# Crop-spraying quadcopter drone, 10 litre

**Who needs it**
- An equipment rental firm hires it out by the day to growers whose fields are too small, steep or wet for a tractor.
- Hirers change often, land hard and pack in a hurry.

**Work**
- Carry and spray 10 litres (10 kg) of water-based product.
- Fly 10 minutes on one battery, spraying the tank empty on the way.
- Deliver at least 2 litres a minute at 3 bar.
- Cover a strip at least 3 m wide from 2 m above the crop.

**Size and mass**
- Take-off mass with a full tank below 25 kg, the limit for the small-aircraft rules the hirers fly under.
- For transport it goes into a space 800 x 800 mm and 500 mm high.

**Must accept**
- The firm's battery packs: 44.4 V, 16 Ah, 220 x 110 x 80 mm, 4.2 kg, with a QS8-S plug.

**Handling**
- One person makes it ready to fly, and packs it, without tools.
- The battery can be changed without tools while the tank is full.
- The depot replaces a damaged arm or propeller blade with ordinary hand tools.

**Loads and environment**
- Survives a landing at three times its full weight, with one side touching first.
- Works outdoors at 0 to 45 °C, in rain and its own spray mist, and is hosed down after use.

**Volume**
- 1,000 a year.

# The design

## What the loads come to

The dry machine with its battery is budgeted at 14.2 kg, so it takes off at 24.2 kg. Each rotor then holds 24.2 x 9.81 / 4 = 59 N. I want well over half as much again for gusts, so each propulsion unit is sized for about 98 N.

A landing at three times the weight is 3 x 24.2 x 9.81 = 712 N. With one side down first, two legs take it, 64 % or 456 N on the front one: they stand 100 mm apart and the centre of mass lies 14 mm ahead.

## Where 14 kg of liquid and battery sit

The tank hangs between the legs and the battery lies on top of it, under the body. Putting the pack behind the tank would centre it about 274 mm aft. That moves the empty machine's balance 4.2 x 274 / 14.2 = 81 mm, and the rear rotors would carry 18 % more than the average. On top of the tank, its centre is 10 mm from the middle.

The tank reaches forward so that the filler stands clear of the pack. Its contents centre 33 mm ahead, which shifts the balance 10 x 33 / 24.2 = 14 mm and loads the front rotors 3 % more. I accept that.

The tank is rotationally moulded HDPE with a 3 mm wall. This suits a closed hollow at 1,000 a year. Necks and threaded inserts are spin-welded on. The floor falls 12 degrees from the nose to a sump.

## Getting a 1.45 m machine into 0.8 m

Motors stand 650 mm from the centre and propellers are 534 mm across, so the arms must shorten. Unplugging them would expose power contacts to spray. Hinged downwards at 352 mm from the centre, the motor guard would stop 10 mm above the floor (362 - 298 - 54). Hinged upwards, it would reach 714 mm. So each arm swings level through 138 degrees and lies along a side of the body. With the propellers turned to their parking angle, the machine measures about 716 x 700 mm.

A fork and tongue turn on a 6 mm coiled spring pin set 8 mm beside the arm's axis, leaving a 14 mm duct for the leads. A hand-turned collar with an M34 x 1.5 thread draws the two end faces together. Eight turns free it, then it slides back. At full thrust the collar's thin waist sees at most 98 N x 0.321 m = 31.5 N m. Carrying all of it alone, it is stressed to 23 MPa.

Friction in the pin holds a folded arm with only about 5 N at the motor. The arm weighs more than that and could swing out at whoever carries the machine tilted. So a hook-and-loop strap goes round all four arms and presses on the motor mounts. The way round is about 2.1 m and the strap is 2.5 m long. In flight it is wound nine times round the two left-hand legs, where each turn sticks to the last.

## Arms and body as one beam

The inner arm is turned 6061-T6, 35 mm at the root and 29 mm under the collar. Its worst plain section is where the 29 mm part begins: 98 N x 0.4 m / 1,271 mm³ = 31 MPa. At the dowel hole 27 MPa triples to about 81, to be checked for fatigue. The outer tube is 30 x 1.5 mm.

The body is two phenolic laminate plates, 3 and 2 mm thick and 45 mm apart, routed from sheet. An aluminium saddle under each arm joins them. At the saddle's inner end 98 N x 0.556 m = 54.5 N m becomes 1.15 kN in each plate, or 290 N for each of four M3 screws. Saddles have one constant section, so they are sawn from an extrusion and drilled.

## Rotors

The propeller is driven directly, so no gears stand in the spray.

| Each rotor | Needed | Available |
|---|---|---|
| Torque, loaded hover, front (2.9 x 61 / 98) | 1.8 N m | 2.0 rated |
| Torque, 6,650 rpm | 2.9 N m | 3.0 peak |
| Speed | 6,650 rpm | 8,400 unloaded (190 x 44.4) |
| Axial load on the lower 698 bearing | 98 N lift + 25 N preload | about 0.23 kN, a quarter of its 0.9 kN static rating |

The stator, magnet ring and bearings are bought. The base and bell are turned.

Each 39 g blade has its centre of mass 114 mm from the shaft, so at top speed it pulls 0.039 x 0.114 x 696² = 2.15 kN. It turns on a bush held at both ends, between a 6 mm hub and a 2.5 mm strap, and gives way when it strikes something. Blades are moulded in PA6-GF30, 4,000 of each hand a year.

## Drive electronics out at the motor

With the drives in the body, three phase leads would have to pass each fold. With the drive in the motor mount, two supply wires and a signal pair pass instead, and the mount sheds the heat in the rotor's wash. A thermal pad squeezed to 3 mm joins board and casting.

The mount holds motor, drive and tube clamp, which makes it a die casting in A380 at 4,000 a year. It needs 1.5 degrees of draft, and its seats are milled afterwards. The cover below is moulded nylon on a sponge gasket.

## Liquid path

A nozzle hangs below each motor, so the downwash carries the drops into the crop. The fans lie across the flight direction, 460 mm ahead of and behind the centre, and pass clear of the skids. Four 015-size nozzles pass about 0.6 l/min each at 3 bar, 2.4 l/min together. A bought 12 V diaphragm pump feeds them through 8 mm hose up each flank, then 6 mm hose under each arm. The filler cap's valve lets air in and keeps liquid from slopping out.

## Landing gear

Legs, rails and skids are sawn from one 16 x 1.5 mm tube and cross-bolted into moulded tees and die-cast sockets. The leg leans 21 degrees, so its lever at the socket mouth is 111 mm: 456 N x 0.111 m / 227 mm³ = 223 MPa. Compression along the leg adds 6 MPa, against a yield of about 240. Foam sleeves soften the touch.

## Wiring and the battery's way out

Loaded hover takes 4 x 22 + 1 = 89 A, through AWG6 leads and the QS8-S plug to a distribution board on the lower plate. Each arm has its own XT60 socket and AWG12 pair. Sealant closes the leads' way in at the body floor, fold and mount.

The pack stands 7 mm below the plate. The tray's rear lips rise only 3 mm above the pack's underside. Pull the plug, open two straps, lift the pack 3.5 mm and draw it out to the rear.

## Assembly and repair

The tank receives its necks, pump, tray and brackets first. The arm strap, ready wound, is slipped over the left-hand legs before their skid closes the frame. The side frames slide through the brackets, then the floor with its board and saddles goes on. Each arm is built from the motor inward over its own lead and laid in its saddle. Covers, nozzles, upper plate, electronics and canopy follow, then propellers, filler cap and battery.

To change an arm, take off the canopy and access plate, unplug the lead and free the hose. Loosen the clamp screws through holes in the upper plate, take out the keeper screw, and draw the arm out. The fold is bonded to the arm, so both are replaced together.

## Check against the brief

- **10 litres:** about 10 litres to the brim, with little room for foam. To be measured, and the tank made larger.
- **10 minutes:** 80 % of 16 Ah at a mean of (89 + 42) / 2 = 65.5 A gives 11.7 minutes. To be tested, as is the 98 N thrust: with 3 % of torque to spare, it may take a stronger motor.
- **2 l/min at 3 bar:** the nozzles pass 2.4. The pump is rated 4 l/min and 5 bar, but not both at once. Its curve must show the nozzles' 2.4 l/min at 3 bar, or a larger pump is needed. To be tested.
- **3 m strip:** to be tested, since downwash narrows the fans.
- **Below 25 kg:** not shown. The 24.2 kg is a budget, 0.8 kg under; the pieces' masses must be summed and the machine weighed.
- **800 x 800 x 500 mm:** met, about 716 x 700 x 422 mm.
- **The firm's packs:** met at 220 x 110 x 80 mm, with 0.7 mm play on each side and a QS8-S plug; the firm has yet to give their tolerance.
- **Set-up and battery change without tools:** met, by hand collars, straps and plug. If a vibration test loosens the collars, they need a lock.
- **Repair with hand tools:** met with 2 and 2.5 mm hex keys, and a knife for the silicone at the arm's boot, which is then renewed; two M4 screws free the blades.
- **Three times weight on one side:** not shown. The leg tubes come within 5 % of yield, bolt holes apart, and must be larger. Sockets, tees, brackets and the edges of bolt holes are to be tested.
- **0 to 45 °C, rain and hosing:** to be tested. I estimate the drive's small regulator at about 114 °C in loaded hover on a 45 °C day; its rating must exceed that, or the part changes.

Weak spots, still open:
- The loss of one rotor brings the machine down, 24.2 kg with a full tank. The flight controller has yet to be set to hold it inside a satellite-guided fence, and not to arm without one, with the hirer and everyone else outside the field; how far within the field's edge this runs is to be worked out from speed and height, and that margin stays unsprayed.
- A landing on one corner can bend a leg: 712 N makes 348 MPa. This too calls for a larger tube.
- The fold's faces have no seal of their own; sealant in the duct behind them and at the mount keeps water from the drive. The inner arm lacks a drain.
- The folded arms are held for carrying only if the hirer puts the strap on.
- The strap is stowed about 0.4 m from the nearest propeller. If the hirer winds it carelessly, a loose end can reach the blades in flight. A catch on each folded arm has to replace the strap.
- The propellers must be turned to their parking angle before folding, and need marks for it.
- The battery plug is the only isolator; the firm is to say if that will do.
- Wet nylon blades need a fatigue test, and first a stress and creep sum at the eye.

The fence still lacks its margin. Please don't release the machine for hire until that has been worked out and set, and the points above are closed.

design.py (build123d, millimetres) builds the pieces and their assembly, and ends with product, the parts list, where each made piece names the folder of its shop programs. Its other words: bodies: what moves as one, the first standing still; joins: how the copies of a body hold; joints: a tree, each at 0 in the pose drawn; stops: copies that meet at the end of a range; cables: drawn only; order: each copy with the way it comes from, and how far; show: about six seconds of the product at work; carries: the load of its use; yearly: how many are made in a year; spec: the ratings, loads, sizes and flows of such a product; drives: what moves each axis; tools: tool points with their payload; balances: it walks, flies, swims or balances; harnesses: wires and cables with their ends, holds and runs, cut to length; tolerances: datums, sizes and fits that matter, by piece. Part 1 of 3:

FILE: design.py
"""Four-rotor 10 litre crop-spraying drone with folding arms. The nose, with the filler, points to +y."""

import functools
import math

from build123d import *
from build123d.topology import topo_explore_connected_faces


# Layout
MOTOR_R = 650  # half the wheelbase
ARM_Z = 362
ARM_ANGLES = (45, 135, 225, 315)  # front right, front left, rear left, rear right
PROP_ANGLES = (61, 1, 109, 100)
HANDS = (1, -1, 1, -1)  # 1 turns anticlockwise, seen from above
M3, M4, M5, M6 = 3, 4, 5, 6
M3_CLEAR, M4_CLEAR = 3.4, 4.5
LEAD_IN = 0.5

# Body. An octagon is (distance to its sides, distance to its corner faces).
LOWER_Z, LOWER_T, LOWER_PLATE = 337, 3, (126, 156)
PLATE_GAP, UPPER_T, UPPER_PLATE = 45, 2, (123, 147)
FLOOR_Z = LOWER_Z + LOWER_T
UPPER_Z = FLOOR_Z + PLATE_GAP
DECK_Z = UPPER_Z + UPPER_T
ACCESS_PLATE, ACCESS_GAP = (64, 72), 0.5
ACCESS_SLOTS, ACCESS_SLOT = ((0, -52), (0, 52)), (34, 13)  # cable ways
POSTS = [(sx * 57, sy * 15) for sx in (1, -1) for sy in (1, -1)]
GROMMETS = ((-76, 0, 20), (65, 36, 12))  # x, y, hole: main lead and pump lead
GROMMET_FLANGE, GROMMET_LIPS, GROMMET_LEADS = 2, (2.5, 2), (13.4, 4.4)
WALL_R, WALL_T, WALL_L = 117, 2.5, 145.6
WALL_TAB, WALL_TAB_AT, TAB_SLOT = 12, 58, (15, 2.8)
WALL_BOSS_AT, WALL_BOSS_Z, WALL_BOSS_H = 45, 350, 10.1
CANOPY_ROWS = ((LOWER_Z, 129.5, 160), (386, 128.5, 159), (419, 92, 113), (422, 50, 62))  # z, octagon
CANOPY_T, CANOPY_EDGE = 2, 4
CANOPY_SEAT = 129.3  # the skirt's outside at the screws
NOTCH_W, NOTCH_MOUTH, NOTCH_Z = 41, 46.5, 383.5
SEAL, SEAL_W, SEAL_T, SEAL_SQUEEZE = (108, 120), 8, 5, 1.6

# Arm roots
CLAMP_AT, CAP_T, SADDLE_W, WELL_D = (98, 138), 9, 62, 6.5
SADDLE_FROM, SADDLE_TO = CLAMP_AT[0] - CAP_T / 2, CLAMP_AT[1] + CAP_T / 2
ROOT_BUNG_R, ROOT_BUNG_D, ROOT_BUNG_DROP, BUNG_T, BUNG_BORE = 105, 31.5, 7, 6, 9.6
SADDLE_SCREW, CAP_SCREW, SADDLE_TAP = 27.5, 21, 8
CAP_W, CAP_EAR, CAP_TOP, CLAMP_GAP = 48, 13, 20.5, 0.5
BOOT_T, BOOT_W, BOOT_D, BOOT_L, BOOT_BORE = 3, 56, 39.5, 22, 33.2
BOOT_SQUEEZE = 0.5  # of its flange, by each plate

# Arms: places are distances from the centre
ROOT_R, ROOT_D, ROOT_BORE, ROOT_BORE_L = 90, 35, 30, 75
TAPER_FROM, TAPER_TO, TAPER_D = 166, 250, 31
INNER_D, INNER_BORE, INNER_END = 29, 24, 318
FOLD_R, FOLD_D, FOLD_ANGLE = 352, 32.2, 138  # under the collar
PIVOT_Y, PIVOT_D, LUG_R, LUG_FILLET, RECESS_R, KNUCKLE_REACH = 8, 6, 6, 2.2, 8.2, 24
FORK_H, TONGUE_H, SLOT_H, FOLD_BUSH, PIN_PRESS = 22, 11, 11.1, (8, 10), 0.04
DUCT_D, DUCT_Y, DUCT_L, DUCT_EDGE, FUNNEL = 14, -7, 28, 1, (25, 118)  # the leads' way past the pin: its mouths are rounded, and a drill's cone leads into it
DUCT_SEAL_X, DUCT_SEAL_T = 13, 6  # sealant, run in with the arm folded, shuts the outer tube and holds the lead still at the tube bolt
SPIGOT_D, SPIGOT_L, SPIGOT_BORE, FOLD_WEB, FORK_WEB = 23.85, 36, 20, 20, 13
KEY_R, KEY_D, KEY_L = 298, 3, 4
COLLAR_R, COLLAR_L, COLLAR_D, COLLAR_WAIST = 312, 73, 38, (17, 26, 35.5)  # waist: from, to, diameter
COLLAR_BORE, COLLAR_LIP, COLLAR_THREAD_L, COLLAR_RUN_OUT = 32.3, 29.2, 11, 4  # its lip bears on the fork's 45 degree shoulder
COLLAR_TRAVEL = COLLAR_R - TAPER_TO
LOCK_D, LOCK_PITCH, LOCK_L, LOCK_RELIEF = 34, 1.5, 12, 3  # M34 x 1.5 on the socket
LOCK_END = COLLAR_R + COLLAR_L - FOLD_R
TUBE_R, TUBE_D, TUBE_WALL, SOCKET_END, SOCKET_D, SOCKET_BORE = 390, 30, 1.5, 422, 34, 27
TUBE_BOLT_R, TUBE_BOLT_HOLE, TUBE_WASHER = 406, 5.2, (5.3, 10, 1)
TUBE_HOLES = [(TUBE_BOLT_R - TUBE_R, 90)]
CLIP_R, CLIP_W, CLIP_T, CLIP_DROP, CLIP_BORE = 425, 6, 1.5, 22, 30.2

# Motor unit: heights from the arm's axis
MOUNT_R, MOUNT_TOP, MOUNT_BOTTOM, MOUNT_WALL, CAST_DRAFT = 36, 14, -18, 3, 1.5
SHUT_OFF = 3  # draft where cavity and core close on each other
NECK_X, NECK_W, CRADLE_X, CRADLE_R = -38, 32, -70, 17.5
EAR_W, EAR_T, EAR_L, MOUNT_CAP_EAR, MOUNT_CAP_R = 50, 7, 28, 6, 18.2
CLAMP_SCREWS = [(x, sy * 20.5) for x in (-63, -49) for sy in (1, -1)]
TUBE_STOP, CRADLE_BORE = NECK_X + 0.5, 30.1  # the tube butts on the neck
TUBE_L = MOTOR_R + TUBE_STOP - TUBE_R
MOUNT_KEY, MOUNT_KEY_HOLE, DRAIN_X = (-60, 0, -18.5), 3.1, -80  # a screw in the cradle enters the tube and sets the shaft upright
TUBE_UNDERSIDE = [MOTOR_R + x - TUBE_R for x in (MOUNT_KEY[0], DRAIN_X)]
INLET_D, INLET_Z, INLET_SEAL_T, INLET_LEAD, INLET_DROP = 18, -3, 5, 9.2, 3
BREATHER, BREATHER_D, BREATHER_PATCH = (0, 24), 3, 8
COVER_SCREWS = [(sx * 22, sy * 22) for sx in (-1, 1) for sy in (1, -1)]
BASE_SCREWS = [(sx * 10.5, sy * 10.5) for sx in (1, -1) for sy in (1, -1)]
DRIVE_SCREWS, DRIVE_R, DRIVE_NOTCH, DRIVE_Z, BOARD_T = ((0, 27), (0, -27)), 31, 5, 8, 1.6
COVER_TAP, BASE_TAP, BOARD_HOLE = 8, 6.5, 3.2
PHASE_HOLES, PHASE_SLOT, PHASE_LEAD = ((26, -7), (26, 0), (26, 7)), 8, 3.7
PILOT_D, BASE_D, SEAT_D, STACK_Z, BASE_TOP = 22, 42, 36, 19.5, 34
SHAFT_D, BEARING_D, BEARING_W, BEARING_Z = 8, 19, 6, (14.5, 28)  # 698 bearings
WAVE_BORE, WAVE_D, WAVE_T, WAVE_H = 15.3, 18.6, 0.25, 1  # preloads the bearings and takes up their end play
SHAFT_END, SHAFT_HEAD, CIRCLIP_GROOVE = 12.4, (12, 2.5), (7.6, 0.9)  # DIN 471 8 x 0.8
JOURNAL_D, SHAFT_SEAT_D = SHAFT_D + 0.004, SHAFT_D + 0.03  # k5 in the bearings, pressed into the bell
STATOR_D, STACK_H, WINDING_Z, AIR_GAP = 64, 15, 16.5, 0.4
BELL_D, YOKE_BORE, YOKE_Z, BELL_Z, BELL_RIM, BELL_TOP = 72, 69, 16, 35, 38, 41
BELL_RECESS = (15, 32, 38.5)  # inner radius, outer radius, floor
BELL_VENTS, BELL_VENT_D = PolarLocations(24, 6, 30).local_locations, 9
PAD_T = 3.5  # the thermal pad, squeezed to 3
COVER_T, COVER_CUP, COVER_BOTTOM, COVER_R = 2.5, 17.5, -28, MOUNT_R - 0.5
COVER_GASKET_T, COVER_WINDOW, WINDOW_CORNER, COVER_STOP = 1.5, (31.5, 27), 4, (5.6, 1)  # the stops leave the gasket squeezed by a third
COVER_TOP = MOUNT_BOTTOM - COVER_STOP[1]
COVER_Z = COVER_TOP - COVER_T
LENS_X, LENS_D, LENS_H, LENS_T, LENS_EDGE = -35, 28, 12, 2, 6
LAMP_X, LAMP_HOLE = -27.6, 9
GUARD_FOOT, GUARD_X, GUARD_TOP, GUARD_T, GUARD_DRAFT = 18, 54, 28, 3, 1
GUARD_WINDOWS, GUARD_WINDOW_W = ((-14, 7), (8, 29)), 29  # middle and height of each

# Propeller, 21 x 9 inch
PROP_R, BLADE_PIVOT, TOP_RPM = 267, 24, 6650
HUB_T, HUB_W, HUB_D, HUB_BORE = 6, 22, 33, 12.1
STRAP_T, STRAP_W, STRAP_HOLE = 2.5, 13, 4.2
HUB_SCREWS = [(sx * 5.5, sy * 10) for sx in (1, -1) for sy in (1, -1)]
EYE_D, EYE_T, BUSH_D, BUSH_L, SHIM_T = 32, 5.7, 10, 8, 0.8
EYE_Z = BELL_TOP + HUB_T + SHIM_T
STRAP_Z = BELL_TOP + HUB_T + BUSH_L
# from the pivot, leading edge, trailing edge, thickness, pitch angle, height of the edges
BLADE_ROWS = ((8, 11.8, -11.8, 5.4, 0, 4.6), (14, 12, -12.2, 5.4, 0.5, 4.4), (23, 12.7, -14, 5.5, 3.5, 3.6), (35, 14.5, -20, 5.4, 11, 2.1), (50, 18, -29, 5, 19, 1.1), (68, 20, -32, 4.5, 20, 0.9),
              (86, 19.5, -31, 4.3, 18, 0.9), (108, 18.5, -29, 4, 15.5, 0.9), (136, 17, -26, 3.7, 13.5, 0.9), (168, 14, -22, 3.2, 11.5, 0.9),
              (200, 11, -18, 2.6, 10.5, 0.9), (225, 8, -15, 2.1, 9.5, 0.9), (PROP_R - BLADE_PIVOT, 3, -12, 1.6, 9, 0.9))
AEROFOIL = ((0, 0), (0.1, 0.62), (0.3, 1), (0.6, 0.76), (1, 0))  # share of the chord, share of the thickness

# Drop nozzles: heights from the arm's axis
ROD_SCREWS = ((0, 11.5), (0, -11.5))
ROD_FLANGE, ROD_MOUNT_D, ROD_MOUNT_END, PORT_Z, GALLERY_D = (30, 3), 16, -78, -61, 5
PORT_FACE, PORT_FACE_D = 6.2, 10  # a flat seat for the barb's seal
ROD_D, ROD_WALL, ROD_TOP, ROD_L = 12, 2, -67, 71
G18_D, G18_PITCH, G18_L, ROD_TAP = 9.73, 0.907, 10, 12  # G1/8 for the nozzle
NOZZLE_Z, NOZZLE_CAP_Z = ROD_TOP - ROD_L, -172
HOSE_D, HOSE_BORE, MAIN_HOSE_D = 6, 4, 8
STUB_X, STUB_BARB, STUB_BEND, STUB_RISE, STUB_RUN, UNION_L, PUSH_IN = -PORT_FACE - 4, 14, 30, 22, 26.5, 30, 12

# Landing gear: places on a leg are distances from the lower plate
LEG_X, LEG_Y, LEG_SPLAY, LEG_D, LEG_WALL = 89, 50, 21, 16, 1.5
CUSHION_D, CUSHION_WALL, CUSHION_L, SKID_L = 30, 7.25, 112, 356
SKID_AT = (LOWER_Z - CUSHION_D / 2) / math.cos(math.radians(LEG_SPLAY))
TEE_D, TEE_L, TEE_BRANCH, TEE_FLOOR, TEE_BOLT, BOLT_SEAT = 22, 30, 33, 10, 23, 11.5
LEG_L, LEG_BORE, SLEEVE_BORE, BORE_DRAFT = 326, 16.1, 16.2, 0.55
LEG_FROM = SKID_AT - TEE_FLOOR - LEG_L
SOCKET_L, SOCKET_BOLT, SOCKET_FLANGE = 36, 26, (30, 48, 5)
SOCKET_SCREWS = [(sx * 7, sy * 19) for sx in (1, -1) for sy in (1, -1)]
RAIL_AT, RAIL_L = 150, 2 * (LEG_Y - TEE_FLOOR)
ARM_STRAP_AT, ARM_STRAP_TURNS = 250, 9  # as stowed in flight
BRACKET_H, BRACKET_BOLT, BRACKET_T, HANGER_HOLE = 19, 12, 4.5, 7

# Tank. Rows of its core, which lies TANK_EDGE inside the skin: z, half width, tail, nose, tail corner, nose corner.
TANK_ROWS = ((98, 67, -109, 215, 22, 50), (170, 127, -151, 224, 60, 105), (208, 117, -158, 224, 60, 100), (238, 99, -126, 220, 40, 85))
KEEL_Y, FLOOR_RISE = 36, 12  # the floor falls from the nose to a sump between the legs
TANK_EDGE, TANK_WALL, NOSE_TAPER = 6, 3, 0.4
TANK_BOTTOM, TANK_TOP = TANK_ROWS[0][0] - TANK_EDGE, TANK_ROWS[-1][0] + TANK_EDGE
LEDGE_X, LEDGE_Z, LEDGE_L, HANGER_X = 92, 215, 140, 106
INSERT_HEAD, HANGER_HEAD = 2, 3  # the flanges
BRACKET_AT = (LOWER_Z - LEDGE_Z - HANGER_HEAD) / math.cos(math.radians(LEG_SPLAY))
BRACKET_REACH = LEG_X + BRACKET_AT * math.sin(math.radians(LEG_SPLAY)) - HANGER_X
HANGERS = [(sx * HANGER_X, sx * sy * LEG_Y) for sx in (1, -1) for sy in (1, -1)]
FILLER_Y, FILLER_D, OUTLET_Y, OUTLET_D, NECK_H, NECK_PITCH = 182, 60, 8, 40, 18, 3
NECK_LIP, NECK_FLANGE, NECK_SPIGOT, NECK_RELIEF = 7, (5, 2.5), 5, 4.5
LID_T, LID_DEPTH, VENT_D, PORT_BOSS = 3.4, 15, 1.5, 4
VALVE_HOLE, VALVE_BORE, VALVE_BEAD, VALVE_L, UMBRELLA = 6, 3, 7, 10, (16, 1.5)  # seat and sizes of the duckbill-umbrella valve in the filler cap
LID_VENTS = [(side * 5.5, 0) for side in (1, -1)]  # under the umbrella
GASKET_T, GASKET_SQUEEZE, LID_GROOVE, GASKET_RIM = 2, 0.35, 0.4, 0.5  # a gasket snaps into the groove behind its cap's thread
INSERTS = {M4: (15, 10, 6.3, 11), M6: (20, 14, 9, 15)}  # flange, body, and the brass bush in it: across, long
CHANNEL, CHANNEL_ENDS = ((-32, 86), (32, 86), (9, 107), (-9, 107)), (-38, -180)  # under the tail
G14_D, G14_PITCH = 13.16, 1.337  # G1/4 outlet port
TAIL_LEAN = math.degrees(math.atan2(TANK_ROWS[1][2] - TANK_ROWS[2][2], TANK_ROWS[2][0] - TANK_ROWS[1][0]))
CHIN_LEAN = math.degrees(math.atan2(TANK_ROWS[0][2] - TANK_ROWS[1][2], TANK_ROWS[1][0] - TANK_ROWS[0][0]))
SPARE_X, SPARE_ROWS = 28, ((TAIL_LEAN, 22), (CHIN_LEAN, -14))  # spare inserts on the tail, above and below its crease
PUMP_SCREWS = [(sx * 27, y) for sx in (1, -1) for y in (0, 36)]
PUMP_AT, PUMP_DROP, PUMP_TAIL, PUMP_PORT_Y, PUMP_PORT_X = 50, 23, -26, 62, 38
MAIN_HOSE_BORE, HOSE_CLAMP = 5.5, (7.8, 8.8, 5)
SPLITTER_X, TEE_REACH, ELBOW_H, ELBOW_REACH, ELBOW_TURN = 66, 22, 15.5, 23.5, 50
BRANCH_X, BRANCH_SCREW, BRANCH_Z = 118, 106, LOWER_Z - 7

# Battery and avionics
TRAY_T, TRAY_W, TRAY_HOLE, TRAY_SCREWS = 1.5, 124, 5.5, [(sx * x, y) for sx in (1, -1) for x, y in ((19, -111), (48, 128))]  # the screws stand clear of the pack
TRAY_Z = TANK_TOP + INSERT_HEAD
BATTERY, BATTERY_Y = (110, 220, 80), 10
BATTERY_PAD, PAD_X, BATTERY_PLAY = (12, 208, 2.5), 44, 0.7
# Lips that hold the pack: heading, middle, width, height. It is lifted over the low rear pair and drops in behind them
TRAY_LIPS = ((90, 0, 80, 20), (270, 43, 18, 7), (270, -43, 18, 7), (0, -16, 68, 14), (180, 16, 68, 14), (0, 84, 44, 14), (180, -84, 44, 14))
TRAY_TOP = TRAY_Z + TRAY_T
TIE_AT, TIE_EAR = (-68, -82), (17, 22)  # the main lead is tied beside the battery's way out
BATTERY_Z = TRAY_TOP + BATTERY_PAD[2]
PACK_TAIL = BATTERY_Y - BATTERY[1] / 2
BATTERY_OUTLET = (-46, PACK_TAIL - 6, 265)  # the mouth of its charging socket
MAIN_PLUG, PLUG_CAP_AT, PLUG_CAP = (-86, -168, 254), (-104, -168, 223), (13, 11, 22)
PLUG_BODY = (25, 12, 30, 14)  # QS8: wide, thick, long, and how deep the halves engage
BELTS, BELT_W, BELT_T = (-62, 50), 20, 1
PDB, PDB_Z, PDB_SCREWS = (48, 52), 346, ((42, 0), (0, 42), (-42, 0), (0, -42))
MAIN_PADS, DRIVE_PADS, PHASE_PADS = (-28, 15, 5.6), (-10.5, 7.2, 2.9), (*PHASE_HOLES[2], 2.3)  # for soldered leads: place, pitch, hole
VOLTS, HOVER_AMPS, PEAK_AMPS = 44.4, 22, 52  # each rotor; a full tank is lifted on a fresh pack, at 47.5 V
CONTROLLER, RECEIVER, SATELLITE, POWER_MODULE, REGULATOR = (48, 72, 20), (46, 30, 13), (36, 36, 12), (32, 52, 14), (47, 34, 24)
RECEIVER_AT, SATELLITE_AT, POWER_MODULE_AT, REGULATOR_AT = (0, -86), (80, 0), (84, 0), (-8, 99)
SATELLITE_PAD = (24, 24, 10)  # lifts the compass, on the side away from main lead and pump regulator
SATELLITE_Z = DECK_Z + SATELLITE_PAD[2]

ON_FLOOR = (Align.CENTER, Align.CENTER, Align.MIN)
HANGING = (Align.CENTER, Align.CENTER, Align.MAX)


def tan(degrees):
    return math.tan(math.radians(degrees))


def outline(points, plane=Plane.XY, corner=0):
    with BuildSketch(plane) as flat:
        Polygon(*points, align=None)
        if corner:
            fillet(flat.vertices(), corner)
    return flat.sketch


def octagon(side, corner, grow=0):
    side, corner = side + grow, corner + grow
    cut = corner * math.sqrt(2) - side
    return [(side, -cut), (side, cut), (cut, side), (-cut, side), (-side, cut), (-side, -cut), (-cut, -side), (cut, -side)]


def faceted(rings):
    """A solid of flat facets through rings of corners."""
    sides = [(a[k - 1], a[k], b[k], b[k - 1]) for a, b in zip(rings, rings[1:]) for k in range(len(a))]
    return Solid(Shell([Face(Wire.make_polygon(corners)) for corners in (rings[0][::-1], *sides, rings[-1])]))


def turned_by(angle, x, y):
    c, s = math.cos(math.radians(angle)), math.sin(math.radians(angle))
    return x * c - y * s, x * s + y * c


def at_saddles(across):
    return [turned_by(a, r, s * across) for a in ARM_ANGLES for r in CLAMP_AT for s in (1, -1)]


SIDES = (0, 90, 180, 270)
TAB_PLACES = [(*turned_by(a, WALL_R + WALL_T / 2, s * WALL_TAB_AT), a + 90) for a in SIDES for s in (1, -1)]
LEG_SCREWS = [turned_by(a, LEG_X + x, s * LEG_Y + y) for a in (0, 180) for s in (1, -1) for x, y in SOCKET_SCREWS]
BRANCH_SCREWS = [(BRANCH_SCREW, 0), (-BRANCH_SCREW, 0)]
LOWER_HOLES = [*at_saddles(SADDLE_SCREW), *LEG_SCREWS, *POSTS, *PDB_SCREWS, *BRANCH_SCREWS]
KEEPER_HOLES, KEEPER_HOLE, KEY_HOLE = [turned_by(a, CLAMP_AT[0], 0) for a in ARM_ANGLES], 6.5, 3.4
PLUGGED = [turned_by(a, CLAMP_AT[1], s * CAP_SCREW) for a in ARM_ANGLES for s in (1, -1)]  # the key holes outside the body seal
WELLS = [(r, s * across) for r, across in (turned_by(-ARM_ANGLES[0], x, y) for x, y in LEG_SCREWS) if r > SADDLE_FROM for s in (1, -1)]  # leg screws pass down through a saddle


# ---- Body

def make_lower_plate():
    with BuildPart() as plate:
        with BuildSketch():
            add(outline(octagon(*LOWER_PLATE), corner=6))
            with Locations(*LOWER_HOLES):
                Circle(M3_CLEAR / 2, mode=Mode.SUBTRACT)
            for x, y, d in GROMMETS:
                with Locations((x, y)):
                    Circle(d / 2, mode=Mode.SUBTRACT)
            with Locations(*[Location((x, y), a) for x, y, a in TAB_PLACES]):
                SlotOverall(*TAB_SLOT, mode=Mode.SUBTRACT)
        extrude(amount=LOWER_T)
    return plate.part


def make_upper_plate():
    with BuildPart() as plate:
        with BuildSketch():
            add(outline(octagon(*UPPER_PLATE), corner=6))
            add(outline(octagon(*ACCESS_PLATE, ACCESS_GAP), corner=6), mode=Mode.SUBTRACT)
            with Locations(*at_saddles(SADDLE_SCREW)):
                Circle(M3_CLEAR / 2, mode=Mode.SUBTRACT)
            with Locations(*at_saddles(CAP_SCREW)):
                Circle(KEY_HOLE / 2, mode=Mode.SUBTRACT)  # a key reaches the cap screws
            with Locations(*KEEPER_HOLES):
                Circle(KEEPER_HOLE / 2, mode=Mode.SUBTRACT)
            with Locations(*[Location((x, y), a) for x, y, a in TAB_PLACES]):
                SlotOverall(*TAB_SLOT, mode=Mode.SUBTRACT)
        extrude(amount=UPPER_T)
    return plate.part


def make_access_plate():
    with BuildPart() as plate:
        with BuildSketch():
            add(outline(octagon(*ACCESS_PLATE), corner=6))
            with Locations(*POSTS):
                Circle(M3_CLEAR / 2, mode=Mode.SUBTRACT)
            with Locations(*ACCESS_SLOTS):
                SlotOverall(*ACCESS_SLOT, mode=Mode.SUBTRACT)
        extrude(amount=UPPER_T)
    return plate.part


def insert_pin(depth):
    """The cored hole for an M3 heat-set insert, down from z = 0."""
    with BuildPart() as pin:
        Cone((M3 + 1) / 2 - depth * tan(BORE_DRAFT), (M3 + 1) / 2, depth, align=HANGING)
    return pin.part


def make_side_wall():  # bedded in silicone, which fills its slots in the lower plate and closes it to the boots
    """Lies with its inside on z = 0 and its lower edge on y = 0."""
    with BuildPart() as wall:
        with BuildSketch():
            Rectangle(WALL_L, PLATE_GAP, align=(Align.CENTER, Align.MIN))
            with Locations((WALL_TAB_AT, -UPPER_T), (-WALL_TAB_AT, -UPPER_T)):
                RectangleRounded(WALL_TAB, PLATE_GAP + 2 * UPPER_T, 1, align=(Align.CENTER, Align.MIN))
        extrude(amount=WALL_T)
        with Locations(*[(s * WALL_BOSS_AT, WALL_BOSS_Z - FLOOR_Z) for s in (1, -1)]):
            Cone(4.3, 4, WALL_BOSS_H, align=ON_FLOOR)
            with Locations((0, 0, WALL_BOSS_H)):
                add(insert_pin(WALL_BOSS_H), mode=Mode.SUBTRACT)
    return wall.part


@functools.cache
def canopy_skin(inset):
    """The canopy's outside, or the room inside it, carried on below the rim."""
    (rim, *foot), *upper = CANOPY_ROWS
    lean = (foot[0] - upper[0][1]) / (upper[0][0] - rim)
    rows = [(rim - 10, foot[0] + 10 * lean, foot[1] + 10 * lean), *upper]
    leans = [math.atan2(a[1] - b[1], b[0] - a[0]) for a, b in zip(rows, rows[1:])] + [math.pi / 2]
    rings = []
    for (z, side, corner), below, above in zip(rows, [leans[0], *leans], leans):
        mitre, mean = inset / math.cos((above - below) / 2), (above + below) / 2
        rings.append([(x, y, z - mitre * math.sin(mean) - rim) for x, y in octagon(side, corner, -mitre * math.cos(mean))])
    with BuildPart() as skin:
        add(faceted(rings))
    return skin.part


def canopy_notches():
    ends = [[(r, y, z) for y, z in ((-NOTCH_MOUTH / 2, -1), (NOTCH_MOUTH / 2, -1), (NOTCH_W / 2, NOTCH_Z - LOWER_Z), (-NOTCH_W / 2, NOTCH_Z - LOWER_Z))] for r in (136, 170)]
    return [Rot(0, 0, a) * faceted(ends) for a in ARM_ANGLES]


def canopy_body(inset):
    return canopy_skin(CANOPY_EDGE).solid().offset_3d([], CANOPY_EDGE - inset)


def canopy_moulding():
    rib_z = DECK_Z + SEAL_T - SEAL_SQUEEZE - LOWER_Z
    with BuildPart() as rib:  # presses on the body seal
        for way, mode in ((1, Mode.ADD), (-1, Mode.SUBTRACT)):
            add(faceted([[(x, y, rib_z + up) for x, y in octagon(*SEAL, way * (0.6 + up * tan(0.6)))] for up in (0, 32)]), mode=mode)
        add(canopy_skin(CANOPY_T / 2), mode=Mode.INTERSECT)
    with BuildPart() as canopy:
        add(canopy_body(0))
        split(bisect_by=Plane.XY)
        add(canopy_body(CANOPY_T), mode=Mode.SUBTRACT)
        add(rib.part)
        add(canopy_notches(), mode=Mode.SUBTRACT)
    return canopy.part


def make_canopy():
    with BuildPart() as canopy:
        add(canopy_moulding())
        with PolarLocations(CANOPY_SEAT, 4), Locations(*[Location((0, s * WALL_BOSS_AT, WALL_BOSS_Z - LOWER_Z), (0, 90, 0)) for s in (1, -1)]):
            Cylinder(M3_CLEAR / 2, 4 * CANOPY_T, mode=Mode.SUBTRACT)
    return canopy.part


def make_body_seal():
    with BuildPart() as seal:
        with BuildSketch():
            add(outline(octagon(*SEAL, SEAL_W / 2), corner=SEAL_W))
            add(outline(octagon(*SEAL, -SEAL_W / 2), corner=SEAL_W), mode=Mode.SUBTRACT)
        extrude(amount=SEAL_T)
    return seal.part


def make_root_saddle():
    """The arm lies along x. The saddle is the web that makes one beam of the two plates."""
    foot, top, gap = FLOOR_Z - ARM_Z, UPPER_Z - ARM_Z, CAP_W / 2 + 0.3
    with BuildPart() as saddle:
        with BuildSketch(Plane.YZ.offset(SADDLE_FROM)):
            with Locations((0, foot)):
                Rectangle(SADDLE_W, PLATE_GAP, align=(Align.CENTER, Align.MIN))
            with Locations((0, -CLAMP_GAP)):
                RectangleRounded(2 * gap, PLATE_GAP, 1.6, align=(Align.CENTER, Align.MIN), mode=Mode.SUBTRACT)
            Circle(ROOT_D / 2, mode=Mode.SUBTRACT)
        extrude(amount=SADDLE_TO - SADDLE_FROM)
        for y, z in ((SADDLE_SCREW, top), (SADDLE_SCREW, foot), (CAP_SCREW, -CLAMP_GAP)):
            with Locations(*[(r, s * y, z) for r in CLAMP_AT for s in (1, -1)]):
                Cylinder(M3 / 2, 2 * SADDLE_TAP, mode=Mode.SUBTRACT)
        with Locations(*WELLS):
            Hole(WELL_D / 2)
    return saddle.part


def make_root_cap():
    with BuildPart() as cap:
        with BuildSketch(Plane.YZ) as face:
            half = [(CAP_W / 2, 3 * CLAMP_GAP), (CAP_W / 2, CAP_EAR), (17, CAP_EAR), (9, CAP_TOP)]
            Polygon(*half, *[(-y, z) for y, z in half[::-1]], align=None)
            fillet(face.vertices().filter_by(lambda v: abs(v.X) < CAP_SCREW), 3.5)
            Circle(ROOT_D / 2, mode=Mode.SUBTRACT)
        extrude(amount=CAP_T / 2, both=True)
        with Locations((0, CAP_SCREW), (0, 0), (0, -CAP_SCREW)):
            Hole(M3_CLEAR / 2)
    return cap.part


def make_root_boot():
    with BuildPart() as boot:
        with BuildSketch(), Locations((ARM_Z - FLOOR_Z - PLATE_GAP / 2, 0)):
            RectangleRounded(PLATE_GAP + 2 * BOOT_SQUEEZE, BOOT_W, 3)
        extrude(amount=BOOT_T)
        Cone(BOOT_D / 2 + 0.25, BOOT_D / 2 - 0.25, BOOT_L, align=ON_FLOOR)
        Hole(BOOT_BORE / 2)
    return boot.part


# ---- Arms. A profile is (along the axis, radius).

def inner_arm_profile():
    end, start, stop = INNER_END - ROOT_R, TAPER_FROM - ROOT_R, TAPER_TO - ROOT_R
    outside = [(0, ROOT_D / 2 - LEAD_IN), (LEAD_IN, ROOT_D / 2), (start, ROOT_D / 2), (stop, TAPER_D / 2), (stop, INNER_D / 2), (end - LEAD_IN, INNER_D / 2), (end, INNER_D / 2 - LEAD_IN)]
    inside = [(0, ROOT_BORE / 2 + LEAD_IN), (LEAD_IN, ROOT_BORE / 2), (ROOT_BORE_L - 6, ROOT_BORE / 2), (ROOT_BORE_L, INNER_BORE / 2), (end, INNER_BORE / 2)]
    return outside, inside


def section(profile, plane=Plane.XY):
    outside, inside = profile
    return outline([*outside, *inside[::-1]], plane)


UPRIGHT = Plane.ZX  # a profile drawn here turns about z


def make_inner_arm():
    with BuildPart() as arm:
        revolve(section(inner_arm_profile()), Axis.X)
        for r, d in ((CLAMP_AT[0], M3), (KEY_R, KEY_D)):
            with Locations((r - ROOT_R, 0, 0)):
                Cylinder(d / 2, ROOT_D, align=ON_FLOOR, mode=Mode.SUBTRACT)
    return arm.part


def knuckle_waste(way):
    """What is cut from the end of a fold half, seen along the pin. way: -1 for the inner half, 1 for the outer."""
    far = KNUCKLE_REACH
    with BuildSketch() as waste:
        Polygon((0, -far), (0, PIVOT_Y), (way * far, PIVOT_Y + far * tan(90 - FOLD_ANGLE / 2)), (way * far, 2 * far), (-way * far, 2 * far), (-way * far, -far), align=None)
        with Locations((0, PIVOT_Y)):
            Circle(LUG_R, mode=Mode.SUBTRACT)
        fillet(waste.vertices().sort_by_distance((0, PIVOT_Y, 0))[:2], LUG_FILLET)
    return waste.sketch


def duct_mouth(way):
    """Rounds the edge over which the leads bend, and clears the lug above it."""
    r = DUCT_D / 2 + DUCT_EDGE
    with BuildPart() as mouth:
        with BuildSketch():
            with Locations((way * (DUCT_EDGE - LUG_R) / 2, DUCT_Y + r / 2)):
                Rectangle(DUCT_EDGE + LUG_R, r)
            with Locations((way * DUCT_EDGE, DUCT_Y + r)):
                Circle(DUCT_EDGE, mode=Mode.SUBTRACT)
        revolve(axis=Axis((0, DUCT_Y, 0), (1, 0, 0)))
    return mouth.part


def fold_fork_profile():
    shoulder = INNER_END - FOLD_R
    tail = shoulder - SPIGOT_L
    outside = [(tail, SPIGOT_D / 2 - LEAD_IN), (tail + LEAD_IN, SPIGOT_D / 2), (shoulder, SPIGOT_D / 2), (shoulder, INNER_D / 2), (shoulder + (FOLD_D - INNER_D) / 2, FOLD_D / 2), (LUG_R + 1, FOLD_D / 2)]
    inside = [(tail, SPIGOT_BORE / 2 + LEAD_IN), (tail + LEAD_IN, SPIGOT_BORE / 2), (-FORK_WEB, SPIGOT_BORE / 2), (-FORK_WEB, 0), (LUG_R + 1, 0)]
    return outside, inside


def make_fold_fork():
    """The origin lies where the two halves butt."""
    with BuildPart() as fork:
        revolve(section(fold_fork_profile()), Axis.X)
        extrude(knuckle_waste(-1), FOLD_D, both=True, mode=Mode.SUBTRACT)
        with Locations(Pos(0, PIVOT_Y, FORK_H / 2), Location((0, PIVOT_Y, -FORK_H / 2), (180, 0, 0))):
            Cylinder(RECESS_R, FOLD_D, align=ON_FLOOR, mode=Mode.SUBTRACT)
        with Locations((-RECESS_R, DUCT_Y, 0)):
            Box(FOLD_D, FOLD_D, SLOT_H, align=(Align.MIN, Align.MIN, Align.CENTER), mode=Mode.SUBTRACT)
        with Locations(Location((0, DUCT_Y, 0), (0, 90, 0))):
            Cylinder(DUCT_D / 2, 2 * DUCT_L, mode=Mode.SUBTRACT)
        add(duct_mouth(-1), mode=Mode.SUBTRACT)
        with Locations((0, PIVOT_Y, 0)):
            Hole(PIVOT_D / 2)
        with Locations((KEY_R - FOLD_R, 0, 0)):
            Cylinder(KEY_D / 2, FOLD_D, align=ON_FLOOR, mode=Mode.SUBTRACT)
    return fork.part


def fold_socket_profile():
    end, seat, nose = SOCKET_END - FOLD_R, TUBE_R - FOLD_R, -LUG_R - 1
    start, relief = LOCK_END - LOCK_L, LOCK_D / 2 - 1.1
    outside = [(nose, FOLD_D / 2), (start, FOLD_D / 2), (start + (LOCK_D - FOLD_D) / 2, LOCK_D / 2), (LOCK_END, LOCK_D / 2), (LOCK_END, relief), (LOCK_END + LOCK_RELIEF, relief),
               (LOCK_END + LOCK_RELIEF, SOCKET_D / 2), (end - LEAD_IN, SOCKET_D / 2), (end, SOCKET_D / 2 - LEAD_IN)]
    bore = TUBE_D / 2 + 0.05
    inside = [(nose, 0), (FOLD_WEB - FUNNEL[0] / 2 / tan(FUNNEL[1] / 2), 0), (FOLD_WEB, FUNNEL[0] / 2), (FOLD_WEB + 2, SOCKET_BORE / 2), (seat, SOCKET_BORE / 2), (seat, bore), (end - LEAD_IN, bore), (end, bore + LEAD_IN)]
    return outside, inside


def make_fold_socket():
    with BuildPart() as socket:
        revolve(section(fold_socket_profile()), Axis.X)
        extrude(knuckle_waste(1), FOLD_D, both=True, mode=Mode.SUBTRACT)
        with Locations(Pos(0, PIVOT_Y, TONGUE_H / 2), Location((0, PIVOT_Y, -TONGUE_H / 2), (180, 0, 0))):
            Cylinder(RECESS_R, FOLD_D, align=ON_FLOOR, mode=Mode.SUBTRACT)
        with Locations(Location((0, DUCT_Y, 0), (0, 90, 0))):
            Cylinder(DUCT_D / 2, 2 * FOLD_WEB + 2, mode=Mode.SUBTRACT)
        add(duct_mouth(1), mode=Mode.SUBTRACT)
        for s in (1, -1):  # the tongue's lead-in
            vee = [(s * TONGUE_H / 2, LUG_R - LEAD_IN), (s * (TONGUE_H / 2 - LEAD_IN), LUG_R), (s * TONGUE_H / 2, LUG_R + LEAD_IN)]
            add(Pos(0, PIVOT_Y, 0) * spun(vee), mode=Mode.SUBTRACT)
        with Locations((0, PIVOT_Y, 0)):
            Hole(FOLD_BUSH[0] / 2)
        with Locations(Location((TUBE_BOLT_R - FOLD_R, 0, 0), (90, 0, 0))):
            Hole(TUBE_BOLT_HOLE / 2)
    return socket.part


def lock_collar_profile():
    """A union nut: it screws onto the socket and pulls on the fork's shoulder, so that the two halves butt."""
    r, (start, stop, waist), bore, lip = COLLAR_D / 2, COLLAR_WAIST, COLLAR_BORE / 2, COLLAR_LIP / 2
    seat, root, groove = INNER_END - COLLAR_R - INNER_D / 2, COLLAR_L - COLLAR_THREAD_L, LOCK_D / 2 + 0.15
    outside = [(0, r - 1.5), (1.5, r), (start, r), (start, waist / 2), (stop, waist / 2), (stop, r), (COLLAR_L - LEAD_IN, r), (COLLAR_L, r - LEAD_IN)]
    inside = [(0, lip + LEAD_IN), (LEAD_IN, lip), (seat + lip, lip), (seat + bore, bore), (root - COLLAR_RUN_OUT, bore), (root - COLLAR_RUN_OUT, groove), (root, groove),
              (root, LOCK_D / 2), (COLLAR_L - 0.3, LOCK_D / 2), (COLLAR_L, LOCK_D / 2 + 0.3)]
    return outside, inside


def make_lock_collar():
    with BuildPart() as collar:
        revolve(section(lock_collar_profile()), Axis.X)
    return collar.part


def drilled_tube(d, wall, length, holes=(), hole=M3_CLEAR):
    """A tube up from z = 0, with cross holes at (height, angle from x)."""
    with BuildPart() as tube:
        with BuildSketch():
            Circle(d / 2)
            Circle(d / 2 - wall, mode=Mode.SUBTRACT)
        extrude(amount=length)
        for z, angle in holes:
            with Locations(Pos(0, 0, z) * Rot(0, 0, angle) * Rot(0, 90, 0)):
                Hole(hole / 2)
    return tube.part


def make_arm_tube():
    with BuildPart() as tube:
        add(drilled_tube(TUBE_D, TUBE_WALL, TUBE_L, TUBE_HOLES, TUBE_BOLT_HOLE))
        with Locations(*[Location((0, 0, z), (0, 90, 0)) for z in TUBE_UNDERSIDE]):
            Cylinder(MOUNT_KEY_HOLE / 2, TUBE_D, align=ON_FLOOR, mode=Mode.SUBTRACT)  # for the mount's keeper screw, and a drain
    return tube.part


def make_root_bung():
    with BuildPart() as disc:
        Cylinder(ROOT_BUNG_D / 2, BUNG_T, align=ON_FLOOR)
        with Locations((ROOT_BUNG_DROP, 0)):
            Hole(BUNG_BORE / 2)
    return disc.part


def make_hose_clip():
    """A closed ring, bonded on the tube against the end of the fold socket."""
    with BuildPart() as clip:
        with BuildSketch():
            Circle(CLIP_BORE / 2 + CLIP_T)
            Rectangle(CLIP_DROP, 2 * CLIP_T, align=(Align.MIN, Align.CENTER))
            with Locations((CLIP_DROP, 0)):
                Circle(HOSE_D / 2 + CLIP_T)
                Circle(HOSE_D / 2 + 0.1, mode=Mode.SUBTRACT)
            Circle(CLIP_BORE / 2, mode=Mode.SUBTRACT)
        extrude(amount=CLIP_W / 2, both=True)
    return clip.part


# ---- Motor units: all are built about the point where the shaft crosses the arm's axis, +x outboard.

def mount_room():
    roof, height = MOUNT_TOP - MOUNT_WALL, MOUNT_TOP - MOUNT_WALL - MOUNT_BOTTOM
    with BuildPart() as room:
        with Locations((0, 0, MOUNT_BOTTOM)):
            Cone(MOUNT_R - MOUNT_WALL, MOUNT_R - MOUNT_WALL - 1, height, align=ON_FLOOR)
            with Locations(*COVER_SCREWS):
                Cone(3.5, 4.4, height, align=ON_FLOOR, mode=Mode.SUBTRACT)
        with Locations(*[(x, y + math.copysign(1.5, y), roof) for x, y in DRIVE_SCREWS]):
            Cone(4.7, 5, roof - DRIVE_Z, align=HANGING, mode=Mode.SUBTRACT)
    return room.part


def mount_cradle():
    with BuildPart() as cradle:
        with Locations(Location((CRADLE_X, 0, 0), (0, 90, 0))):
            Cylinder(CRADLE_R, -CRADLE_X - MOUNT_R + 8, align=ON_FLOOR)
        with BuildSketch():
            Rectangle(-2 * CRADLE_X, EAR_W)
        extrude(amount=MOUNT_BOTTOM, taper=SHUT_OFF, mode=Mode.INTERSECT)
    return cradle.part


def tube_room():
    with BuildPart() as room:
        with Locations(Location((NECK_X + 1, 0, 0), (0, -90, 0))):
            Cylinder(CRADLE_BORE / 2 - 0.4, -CRADLE_X, align=ON_FLOOR)
        split(bisect_by=Plane((NECK_X, 0, 0), z_dir=(-1, 0, tan(CAST_DRAFT))))
    return room.part


def mount_casting(stock=0):
    """The mount as it leaves the die, with stock on the motor's seat and in the cradle."""
    with BuildPart() as mount:
        for z in (MOUNT_TOP + stock, MOUNT_BOTTOM):
            with BuildSketch():
                Circle(MOUNT_R)
                Rectangle(-NECK_X, NECK_W, align=(Align.MAX, Align.CENTER))
            extrude(amount=z, taper=CAST_DRAFT)
        add(mount_cradle())
        with BuildSketch(), Locations((CRADLE_X + EAR_L / 2, 0)):
            RectangleRounded(EAR_L, EAR_W, 4)
        extrude(amount=-EAR_T, taper=SHUT_OFF)
        with Locations(MOUNT_KEY):
            Cone(3.7, 4, 4, align=ON_FLOOR)
        add(tube_room(), mode=Mode.SUBTRACT)
        add(mount_room(), mode=Mode.SUBTRACT)
    return mount.part


def make_motor_mount():
    with BuildPart() as mount:
        add(mount_casting())
        with Locations(Location((TUBE_STOP, 0, 0), (0, -90, 0))):
            Cylinder(CRADLE_BORE / 2, -CRADLE_X, align=ON_FLOOR, mode=Mode.SUBTRACT)  # takes a 30 mm tube
        with Locations(MOUNT_KEY):
            Cylinder(M3 / 2, 2 * MOUNT_WALL, align=ON_FLOOR, mode=Mode.SUBTRACT)
        Hole(PILOT_D / 2)
        with BuildSketch(), Locations(PHASE_HOLES[1]):
            SlotCenterToCenter(2 * PHASE_HOLES[2][1], PHASE_SLOT, rotation=90)
        extrude(amount=MOUNT_TOP, mode=Mode.SUBTRACT)
        for places, d in ((BASE_SCREWS, M3_CLEAR), (DRIVE_SCREWS, M3), (CLAMP_SCREWS, M3)):
            with Locations(*places):
                Hole(d / 2)
        with Locations(*[(x, y, MOUNT_BOTTOM) for x, y in COVER_SCREWS]):
            Cylinder(M3 / 2, COVER_TAP, align=ON_FLOOR, mode=Mode.SUBTRACT)
        with Locations(Location((NECK_X - 1, 0, INLET_Z), (0, 90, 0))):
            Cylinder(INLET_D / 2, 10, align=ON_FLOOR, mode=Mode.SUBTRACT)
    return mount.part


def make_mount_cap():
    with BuildPart() as cap:
        with BuildSketch(Plane.YZ.offset(CRADLE_X)) as face:
            Circle(MOUNT_CAP_R)
            Rectangle(EAR_W, 2 * MOUNT_CAP_EAR)
            Circle(TUBE_D / 2, mode=Mode.SUBTRACT)
            with Locations((0, 2 * CLAMP_GAP)):
                Rectangle(EAR_W, EAR_W, align=(Align.CENTER, Align.MAX), mode=Mode.SUBTRACT)
            fillet(face.vertices(), 0.6)
        extrude(amount=EAR_L)
        with Locations(*CLAMP_SCREWS):
            Hole(M3_CLEAR / 2)
    return cap.part


def motor_base_profile():
    foot, pilot, seat, bore = MOUNT_TOP - 2, PILOT_D / 2 - 0.03, SEAT_D / 2 - 0.03, (BEARING_D + 0.03) / 2  # the lower bearing is bonded in
    floor, slide = BEARING_Z[1] - WAVE_H, (BEARING_D + 0.01) / 2  # the upper one slides on the wave washer
    outside = [(foot, pilot - 0.3), (foot + 0.3, pilot), (MOUNT_TOP, pilot), (MOUNT_TOP, BASE_D / 2), (STACK_Z, BASE_D / 2), (STACK_Z, seat), (BASE_TOP - LEAD_IN, seat), (BASE_TOP, seat - LEAD_IN)]
    inside = [(foot, bore + 0.3), (foot + 0.3, bore), (BEARING_Z[0] + BEARING_W, bore), (BEARING_Z[0] + BEARING_W, BEARING_D / 2 - 1.5), (floor, BEARING_D / 2 - 1.5), (floor, slide), (BASE_TOP - 0.3, slide), (BASE_TOP, slide + 0.3)]
    return outside, inside


def make_motor_base():
    with BuildPart() as base:
        revolve(section(motor_base_profile(), UPRIGHT), Axis.Z)
        with Locations(*[(x, y, MOUNT_TOP) for x, y in BASE_SCREWS]):
            Cylinder(M3 / 2, BASE_TAP, align=ON_FLOOR, mode=Mode.SUBTRACT)
    return base.part


def rotor_bell_profile():
    spigot, bore = YOKE_BORE / 2 - 0.03, SHAFT_D / 2
    outside = [(BASE_TOP, 5.5), (BELL_Z, 6.5), (BELL_Z, spigot - LEAD_IN), (BELL_Z + LEAD_IN, spigot), (BELL_RIM, spigot), (BELL_RIM, BELL_D / 2), (BELL_TOP - 1.5, BELL_D / 2), (BELL_TOP, BELL_D / 2 - 3)]
    return outside, [(BASE_TOP, bore), (BELL_TOP - LEAD_IN, bore), (BELL_TOP, bore + LEAD_IN)]


def make_rotor_bell():
    inner, outer, floor = BELL_RECESS
    with BuildPart() as bell:
        revolve(section(rotor_bell_profile(), UPRIGHT), Axis.Z)
        with BuildSketch(Plane.XY.offset(floor)):
            Circle(outer)
            Circle(inner, mode=Mode.SUBTRACT)
        extrude(amount=BASE_TOP - floor, mode=Mode.SUBTRACT)
        with Locations(*HUB_SCREWS):
            Hole(M3 / 2)
        with Locations(*BELL_VENTS):
            Hole(BELL_VENT_D / 2)
    return bell.part


def motor_shaft_profile():
    r, tight, (head, high), (groove, wide) = JOURNAL_D / 2, SHAFT_SEAT_D / 2, SHAFT_HEAD, CIRCLIP_GROOVE
    outside = [(SHAFT_END, r - 0.3), (SHAFT_END + 0.3, r), (BEARING_Z[0] - wide, r), (BEARING_Z[0] - wide, groove / 2), (BEARING_Z[0], groove / 2), (BEARING_Z[0], r),
               (BASE_TOP, r), (BASE_TOP + LEAD_IN, tight), (BELL_TOP, tight), (BELL_TOP, head / 2), (BELL_TOP + high, head / 2)]
    return outside, [(SHAFT_END, 0), (BELL_TOP + high, 0)]


def make_motor_shaft():
    with BuildPart() as shaft:
        revolve(section(motor_shaft_profile(), UPRIGHT), Axis.Z)
    return shaft.part


def make_drive_board():
    """The bare board; its parts stand on the upper face, which looks down in the mount."""
    with BuildPart() as board:
        with BuildSketch():
            Circle(DRIVE_R)
            with Locations(*COVER_SCREWS):
                Circle(DRIVE_NOTCH, mode=Mode.SUBTRACT)
            with Locations(*DRIVE_SCREWS):
                Circle(BOARD_HOLE / 2, mode=Mode.SUBTRACT)
            for (x, pitch, d), count in ((DRIVE_PADS, 2), (PHASE_PADS, 3)):
                with Locations((x, 0)), GridLocations(0, pitch, 1, count):
                    Circle(d / 2, mode=Mode.SUBTRACT)
        extrude(amount=BOARD_T)
    return board.part


def make_distribution_board():
    with BuildPart() as board:
        with BuildSketch():
            Polygon(*octagon(*PDB), align=None)
            with Locations(*PDB_SCREWS):
                Circle(BOARD_HOLE / 2, mode=Mode.SUBTRACT)
            with Locations((MAIN_PADS[0], 0)), GridLocations(0, MAIN_PADS[1], 1, 2):
                Circle(MAIN_PADS[2] / 2, mode=Mode.SUBTRACT)
        extrude(amount=BOARD_T)
    return board.part


def cover_hollow():
    depth = COVER_TOP - COVER_BOTTOM - COVER_T
    with BuildPart() as hollow:
        with Locations((0, 0, COVER_TOP)):
            Cone(COVER_CUP - COVER_T - 0.7, COVER_CUP - COVER_T, depth, align=HANGING)
            with Locations(*ROD_SCREWS):
                Cone(4.7, 4.4, depth, align=HANGING, mode=Mode.SUBTRACT)  # bosses for the inserts
    return hollow.part


def make_mount_cover():
    with BuildPart() as cover:
        with BuildSketch(Plane.XY.offset(COVER_Z)):
            Circle(COVER_R)
            with Locations((LENS_X, 0)):
                Circle(LENS_D / 2)
        extrude(amount=COVER_T)
        with Locations((0, 0, COVER_BOTTOM)):
            Cone(COVER_CUP - 1, COVER_CUP, COVER_Z - COVER_BOTTOM, align=ON_FLOOR)
        add(cover_hollow(), mode=Mode.SUBTRACT)
        with Locations(*[Location((x, y, COVER_BOTTOM), (180, 0, 0)) for x, y in ROD_SCREWS]):
            add(insert_pin(COVER_Z - COVER_BOTTOM), mode=Mode.SUBTRACT)
        with Locations(*[(x, y, COVER_TOP) for x, y in COVER_SCREWS]):
            Cone(COVER_STOP[0] / 2, COVER_STOP[0] / 2 - 0.05, COVER_STOP[1], align=ON_FLOOR)
        for places, d in ((COVER_SCREWS, M3_CLEAR), ([(LAMP_X, 0)], LAMP_HOLE), ([BREATHER], BREATHER_D)):
            with Locations(*places):
                Hole(d / 2)
    return cover.part


def make_cover_gasket():  # closed-cell EPDM sponge, soft enough to leave the cover flat between its screws
    with BuildPart() as seal:
        with BuildSketch():
            Circle(COVER_R)
            add(outline(octagon(*COVER_WINDOW), corner=WINDOW_CORNER), mode=Mode.SUBTRACT)
            with Locations(*COVER_SCREWS):
                Circle(COVER_STOP[0] / 2, mode=Mode.SUBTRACT)
        extrude(amount=COVER_GASKET_T)
    return seal.part


def make_lamp_lens():
    """The dome rises from its rim on z = 0, which is bonded to the cover."""
    r, inner = LENS_D / 2, LENS_D / 2 - LENS_T
    with BuildPart() as lens:
        with BuildSketch(Plane.XZ) as half:
            Polygon((0, LENS_H - LENS_T), (inner - 0.3, LENS_H - LENS_T), (inner, 0), (r, 0), (r - 0.3, LENS_H), (0, LENS_H), align=None)
            fillet(half.vertices().sort_by_distance((inner - 0.3, LENS_H - LENS_T, 0))[0], LENS_EDGE - LENS_T)
            fillet(half.vertices().sort_by_distance((r, LENS_H, 0))[0], LENS_EDGE)
        revolve(axis=Axis.Z)
    return lens.part


def guard_envelope():
    under = COVER_Z - GUARD_T
    fall = (GUARD_X - GUARD_FOOT) * tan(GUARD_DRAFT + SHUT_OFF)
    with BuildPart() as envelope:
        with BuildSketch(Plane.XZ) as side:
            Polygon((GUARD_FOOT, under), (GUARD_X, under), (GUARD_X, GUARD_TOP), (GUARD_FOOT, GUARD_TOP + fall), align=None)
            fillet(side.vertices().group_by(Axis.X)[-1], 5)
        extrude(amount=MOUNT_R, both=True)
        half = [(GUARD_FOOT, 27), (28, 26.5), (GUARD_X, 19)]
        extrude(outline([*[(x, -y) for x, y in half], *half[::-1]]), MOUNT_R, both=True, mode=Mode.INTERSECT)
    return envelope.part

def guard_moulding():
    lip = GUARD_TOP - GUARD_T
    with BuildPart() as guard:
        add(guard_envelope())
        inside = [(0, COVER_Z), (GUARD_X - GUARD_T, COVER_Z), (GUARD_X - GUARD_T, lip), (0, lip + (GUARD_X - GUARD_T) * tan(GUARD_DRAFT + SHUT_OFF))]
        extrude(outline(inside, Plane.XZ, corner=2), MOUNT_R, both=True, mode=Mode.SUBTRACT)
        Cylinder(BELL_D / 2 + 3, 2 * GUARD_TOP, align=ON_FLOOR, mode=Mode.SUBTRACT)
        with BuildSketch(Plane.YZ.offset(GUARD_X - GUARD_T - 1)):
            for z, high in GUARD_WINDOWS:
                with Locations((0, z)):
                    RectangleRounded(GUARD_WINDOW_W, high, 2.5)
        extrude(amount=GUARD_T + 2, taper=4, mode=Mode.SUBTRACT)
    return guard.part


def make_motor_guard():
    with BuildPart() as guard:
        add(guard_moulding())
        with Locations(*COVER_SCREWS[2:]):
            Hole(M3_CLEAR / 2)
    return guard.part


# ---- Propellers

def make_propeller_hub():
    with BuildPart() as hub:
        with BuildSketch() as flat:
            SlotCenterToCenter(2 * BLADE_PIVOT, HUB_W)
            Circle(HUB_D / 2)
            fillet(flat.vertices().filter_by(lambda v: abs(v.X) < HUB_D / 2), 4)
            Circle(HUB_BORE / 2, mode=Mode.SUBTRACT)
            with Locations(*HUB_SCREWS):
                Circle(M3_CLEAR / 2, mode=Mode.SUBTRACT)
            with PolarLocations(BLADE_PIVOT, 2):
                Circle(M4 / 2, mode=Mode.SUBTRACT)
        extrude(amount=HUB_T)
    return hub.part


def make_hub_strap():
    with BuildPart() as strap:
        with BuildSketch() as flat:
            Rectangle(2 * BLADE_PIVOT, STRAP_W)
            with PolarLocations(BLADE_PIVOT, 2):
                Circle(HUB_W / 2)
            fillet(flat.vertices().filter_by(lambda v: abs(v.X) < BLADE_PIVOT), 6)
            with PolarLocations(BLADE_PIVOT, 2):
                Circle(STRAP_HOLE / 2, mode=Mode.SUBTRACT)
        extrude(amount=STRAP_T)
    return strap.part


def chord_point(row, hand, share, lift):
    """A point of a blade's section, share of the way from leading to trailing edge, lift above its flat underside."""
    x, lead, trail, thick, pitch, _ = row
    y = lead + (trail - lead) * share
    return Vector(x, hand * y, y * tan(pitch) - thick / 2 + lift)


def aerofoil(row, hand):
    thick, edge = row[3], row[5]
    back = [chord_point(row, hand, share, edge + (thick - edge) * full) for share, full in AEROFOIL]
    belly = [back[-1], chord_point(row, hand, 1, 0), chord_point(row, hand, 0, 0), back[0]]
    return Face(Wire([Edge.make_spline(back, parameters=[share for share, _ in AEROFOIL]), *(Edge.make_line(a, b) for a, b in zip(belly, belly[1:]))]))


def blade(hand):
    with BuildPart() as wing:
        loft([aerofoil(row, hand) for row in BLADE_ROWS])
        for z in (EYE_T / 2, -EYE_T / 2):
            with BuildSketch():
                Circle(EYE_D / 2)
            extrude(amount=z, taper=2)
        Hole(BUSH_D / 2 + 0.1)
    return wing.part


def make_propeller_blade_ccw():
    return blade(1)


def make_propeller_blade_cw():
    return blade(-1)


# ---- Drop nozzles

def rod_mount_profile():
    (flange, thick), r, bore = ROD_FLANGE, ROD_MOUNT_D / 2, ROD_D / 2 + 0.05
    outside = [(ROD_MOUNT_END, r - 1), (ROD_MOUNT_END + 6, r), (COVER_BOTTOM - thick, r), (COVER_BOTTOM - thick, flange / 2), (COVER_BOTTOM, flange / 2)]
    inside = [(ROD_MOUNT_END, bore), (ROD_TOP, bore), (ROD_TOP, GALLERY_D / 2), (PORT_Z + 4, GALLERY_D / 2), (PORT_Z + 4, 0), (COVER_BOTTOM, 0)]
    return outside, inside


def make_rod_mount():
    with BuildPart() as mount:
        revolve(section(rod_mount_profile(), UPRIGHT), Axis.Z)
        with Locations(Location((0, 0, PORT_Z), (0, -90, 0))):
            Cylinder(M5 / 2, ROD_MOUNT_D, align=ON_FLOOR, mode=Mode.SUBTRACT)
            with Locations((0, 0, PORT_FACE)):
                Cylinder(PORT_FACE_D / 2, ROD_MOUNT_D, align=ON_FLOOR, mode=Mode.SUBTRACT)
        with Locations(*ROD_SCREWS):
            Hole(M3_CLEAR / 2)
    return mount.part


def make_drop_rod():
    with BuildPart() as rod:
        add(drilled_tube(ROD_D, ROD_WALL, ROD_L))
        Cylinder(G18_D / 2, ROD_TAP, align=ON_FLOOR, mode=Mode.SUBTRACT)
    return rod.part


# ---- Landing gear

LEG_HOLES = [(LEG_FROM + LEG_L - s, angle) for s, angle in ((SOCKET_BOLT, 90), (BRACKET_AT - BRACKET_BOLT, 90), (RAIL_AT, 0), (SKID_AT - TEE_BOLT, 0))]
RAIL_HOLES = [(TEE_BOLT - TEE_FLOOR, 0), (RAIL_L - TEE_BOLT + TEE_FLOOR, 0)]
SKID_HOLES = [(SKID_L / 2 - LEG_Y, 0), (SKID_L / 2 + LEG_Y, 0)]


def make_leg():
    return drilled_tube(LEG_D, LEG_WALL, LEG_L, LEG_HOLES)


def make_leg_rail():
    return drilled_tube(LEG_D, LEG_WALL, RAIL_L, RAIL_HOLES)


def make_skid():
    return drilled_tube(LEG_D, LEG_WALL, SKID_L, SKID_HOLES)


def make_skid_cushion():
    return drilled_tube(CUSHION_D, CUSHION_WALL, CUSHION_L)


def lead_in(d):
    """The chamfer at the mouth of a bore that runs down from z = 0."""
    with BuildPart() as cone:
        Cone(d / 2 - LEAD_IN, d / 2 + LEAD_IN, 2 * LEAD_IN, align=HANGING)
    return cone.part


def tee_cores():
    """The bores of a tee: from +x, from -x and from +y."""
    cores = []
    for turn, start, stop in (((0, 90, 0), 0, TEE_L / 2), ((0, -90, 0), 0, TEE_L / 2), ((-90, 0, 0), TEE_FLOOR, TEE_BRANCH)):
        with BuildPart() as core:
            with Locations(Rot(*turn) * Pos(0, 0, start)):
                Cone(SLEEVE_BORE / 2, SLEEVE_BORE / 2 + (stop - start) * tan(BORE_DRAFT), stop - start, align=ON_FLOOR)
            add(Rot(*turn) * Pos(0, 0, stop) * lead_in(SLEEVE_BORE + 0.4))
        cores.append(core.part)
    return cores


def make_leg_tee():
    """The through bore lies along x, the branch along +y, the bolts along z."""
    with BuildPart() as tee:
        Cylinder(TEE_D / 2, TEE_L, rotation=(0, 90, 0))
        with Locations(Rot(-90, 0, 0)):
            Cylinder(TEE_D / 2 - 0.3, TEE_BRANCH, align=ON_FLOOR)
        with Locations((0, 0, 0), (0, TEE_BOLT, 0)), Locations(Rot(0, 0, 0), Rot(180, 0, 0)):
            Cone(5, 4, BOLT_SEAT, align=ON_FLOOR)
        add(tee_cores(), mode=Mode.SUBTRACT)
        with Locations((0, 0, 0), (0, TEE_BOLT, 0)):
            Hole(M3_CLEAR / 2)
    return tee.part


ALONG_LEG = Rot(0, -LEG_SPLAY, 0)  # z runs up a right-hand leg


def leaning_sleeve(way, length, bolt_at, draft):
    """A sleeve round a leg, with flats for its bolt, that stands on (way 1) or hangs from (way -1) the plane z = 0."""
    below, flare = 6, tan(draft)
    with BuildPart() as sleeve:
        with BuildSketch(Plane(ALONG_LEG * Rot(90 - 90 * way, 0, 0)).offset(-below)):
            Circle(TEE_D / 2 - 0.5 + (length + below) * flare)
            Rectangle(9, 2 * (BOLT_SEAT + (bolt_at - 3 + below) * flare))
        extrude(amount=length + below, taper=draft)
        split(bisect_by=Plane.XY, keep=Keep.TOP if way > 0 else Keep.BOTTOM)
    return sleeve.part


def leaning_plate(x, length, width, corner, height):
    """A flange from z = 0 whose edges lean with the leg, and have draft."""
    with BuildPart() as plate:
        for z, less in ((0, 0), (height, 0.5)):
            with BuildSketch(Plane.XY.offset(z)), Locations((x - z * tan(LEG_SPLAY), 0)):
                RectangleRounded(length - less, width - less, corner)
        loft(ruled=True)
    return plate.part
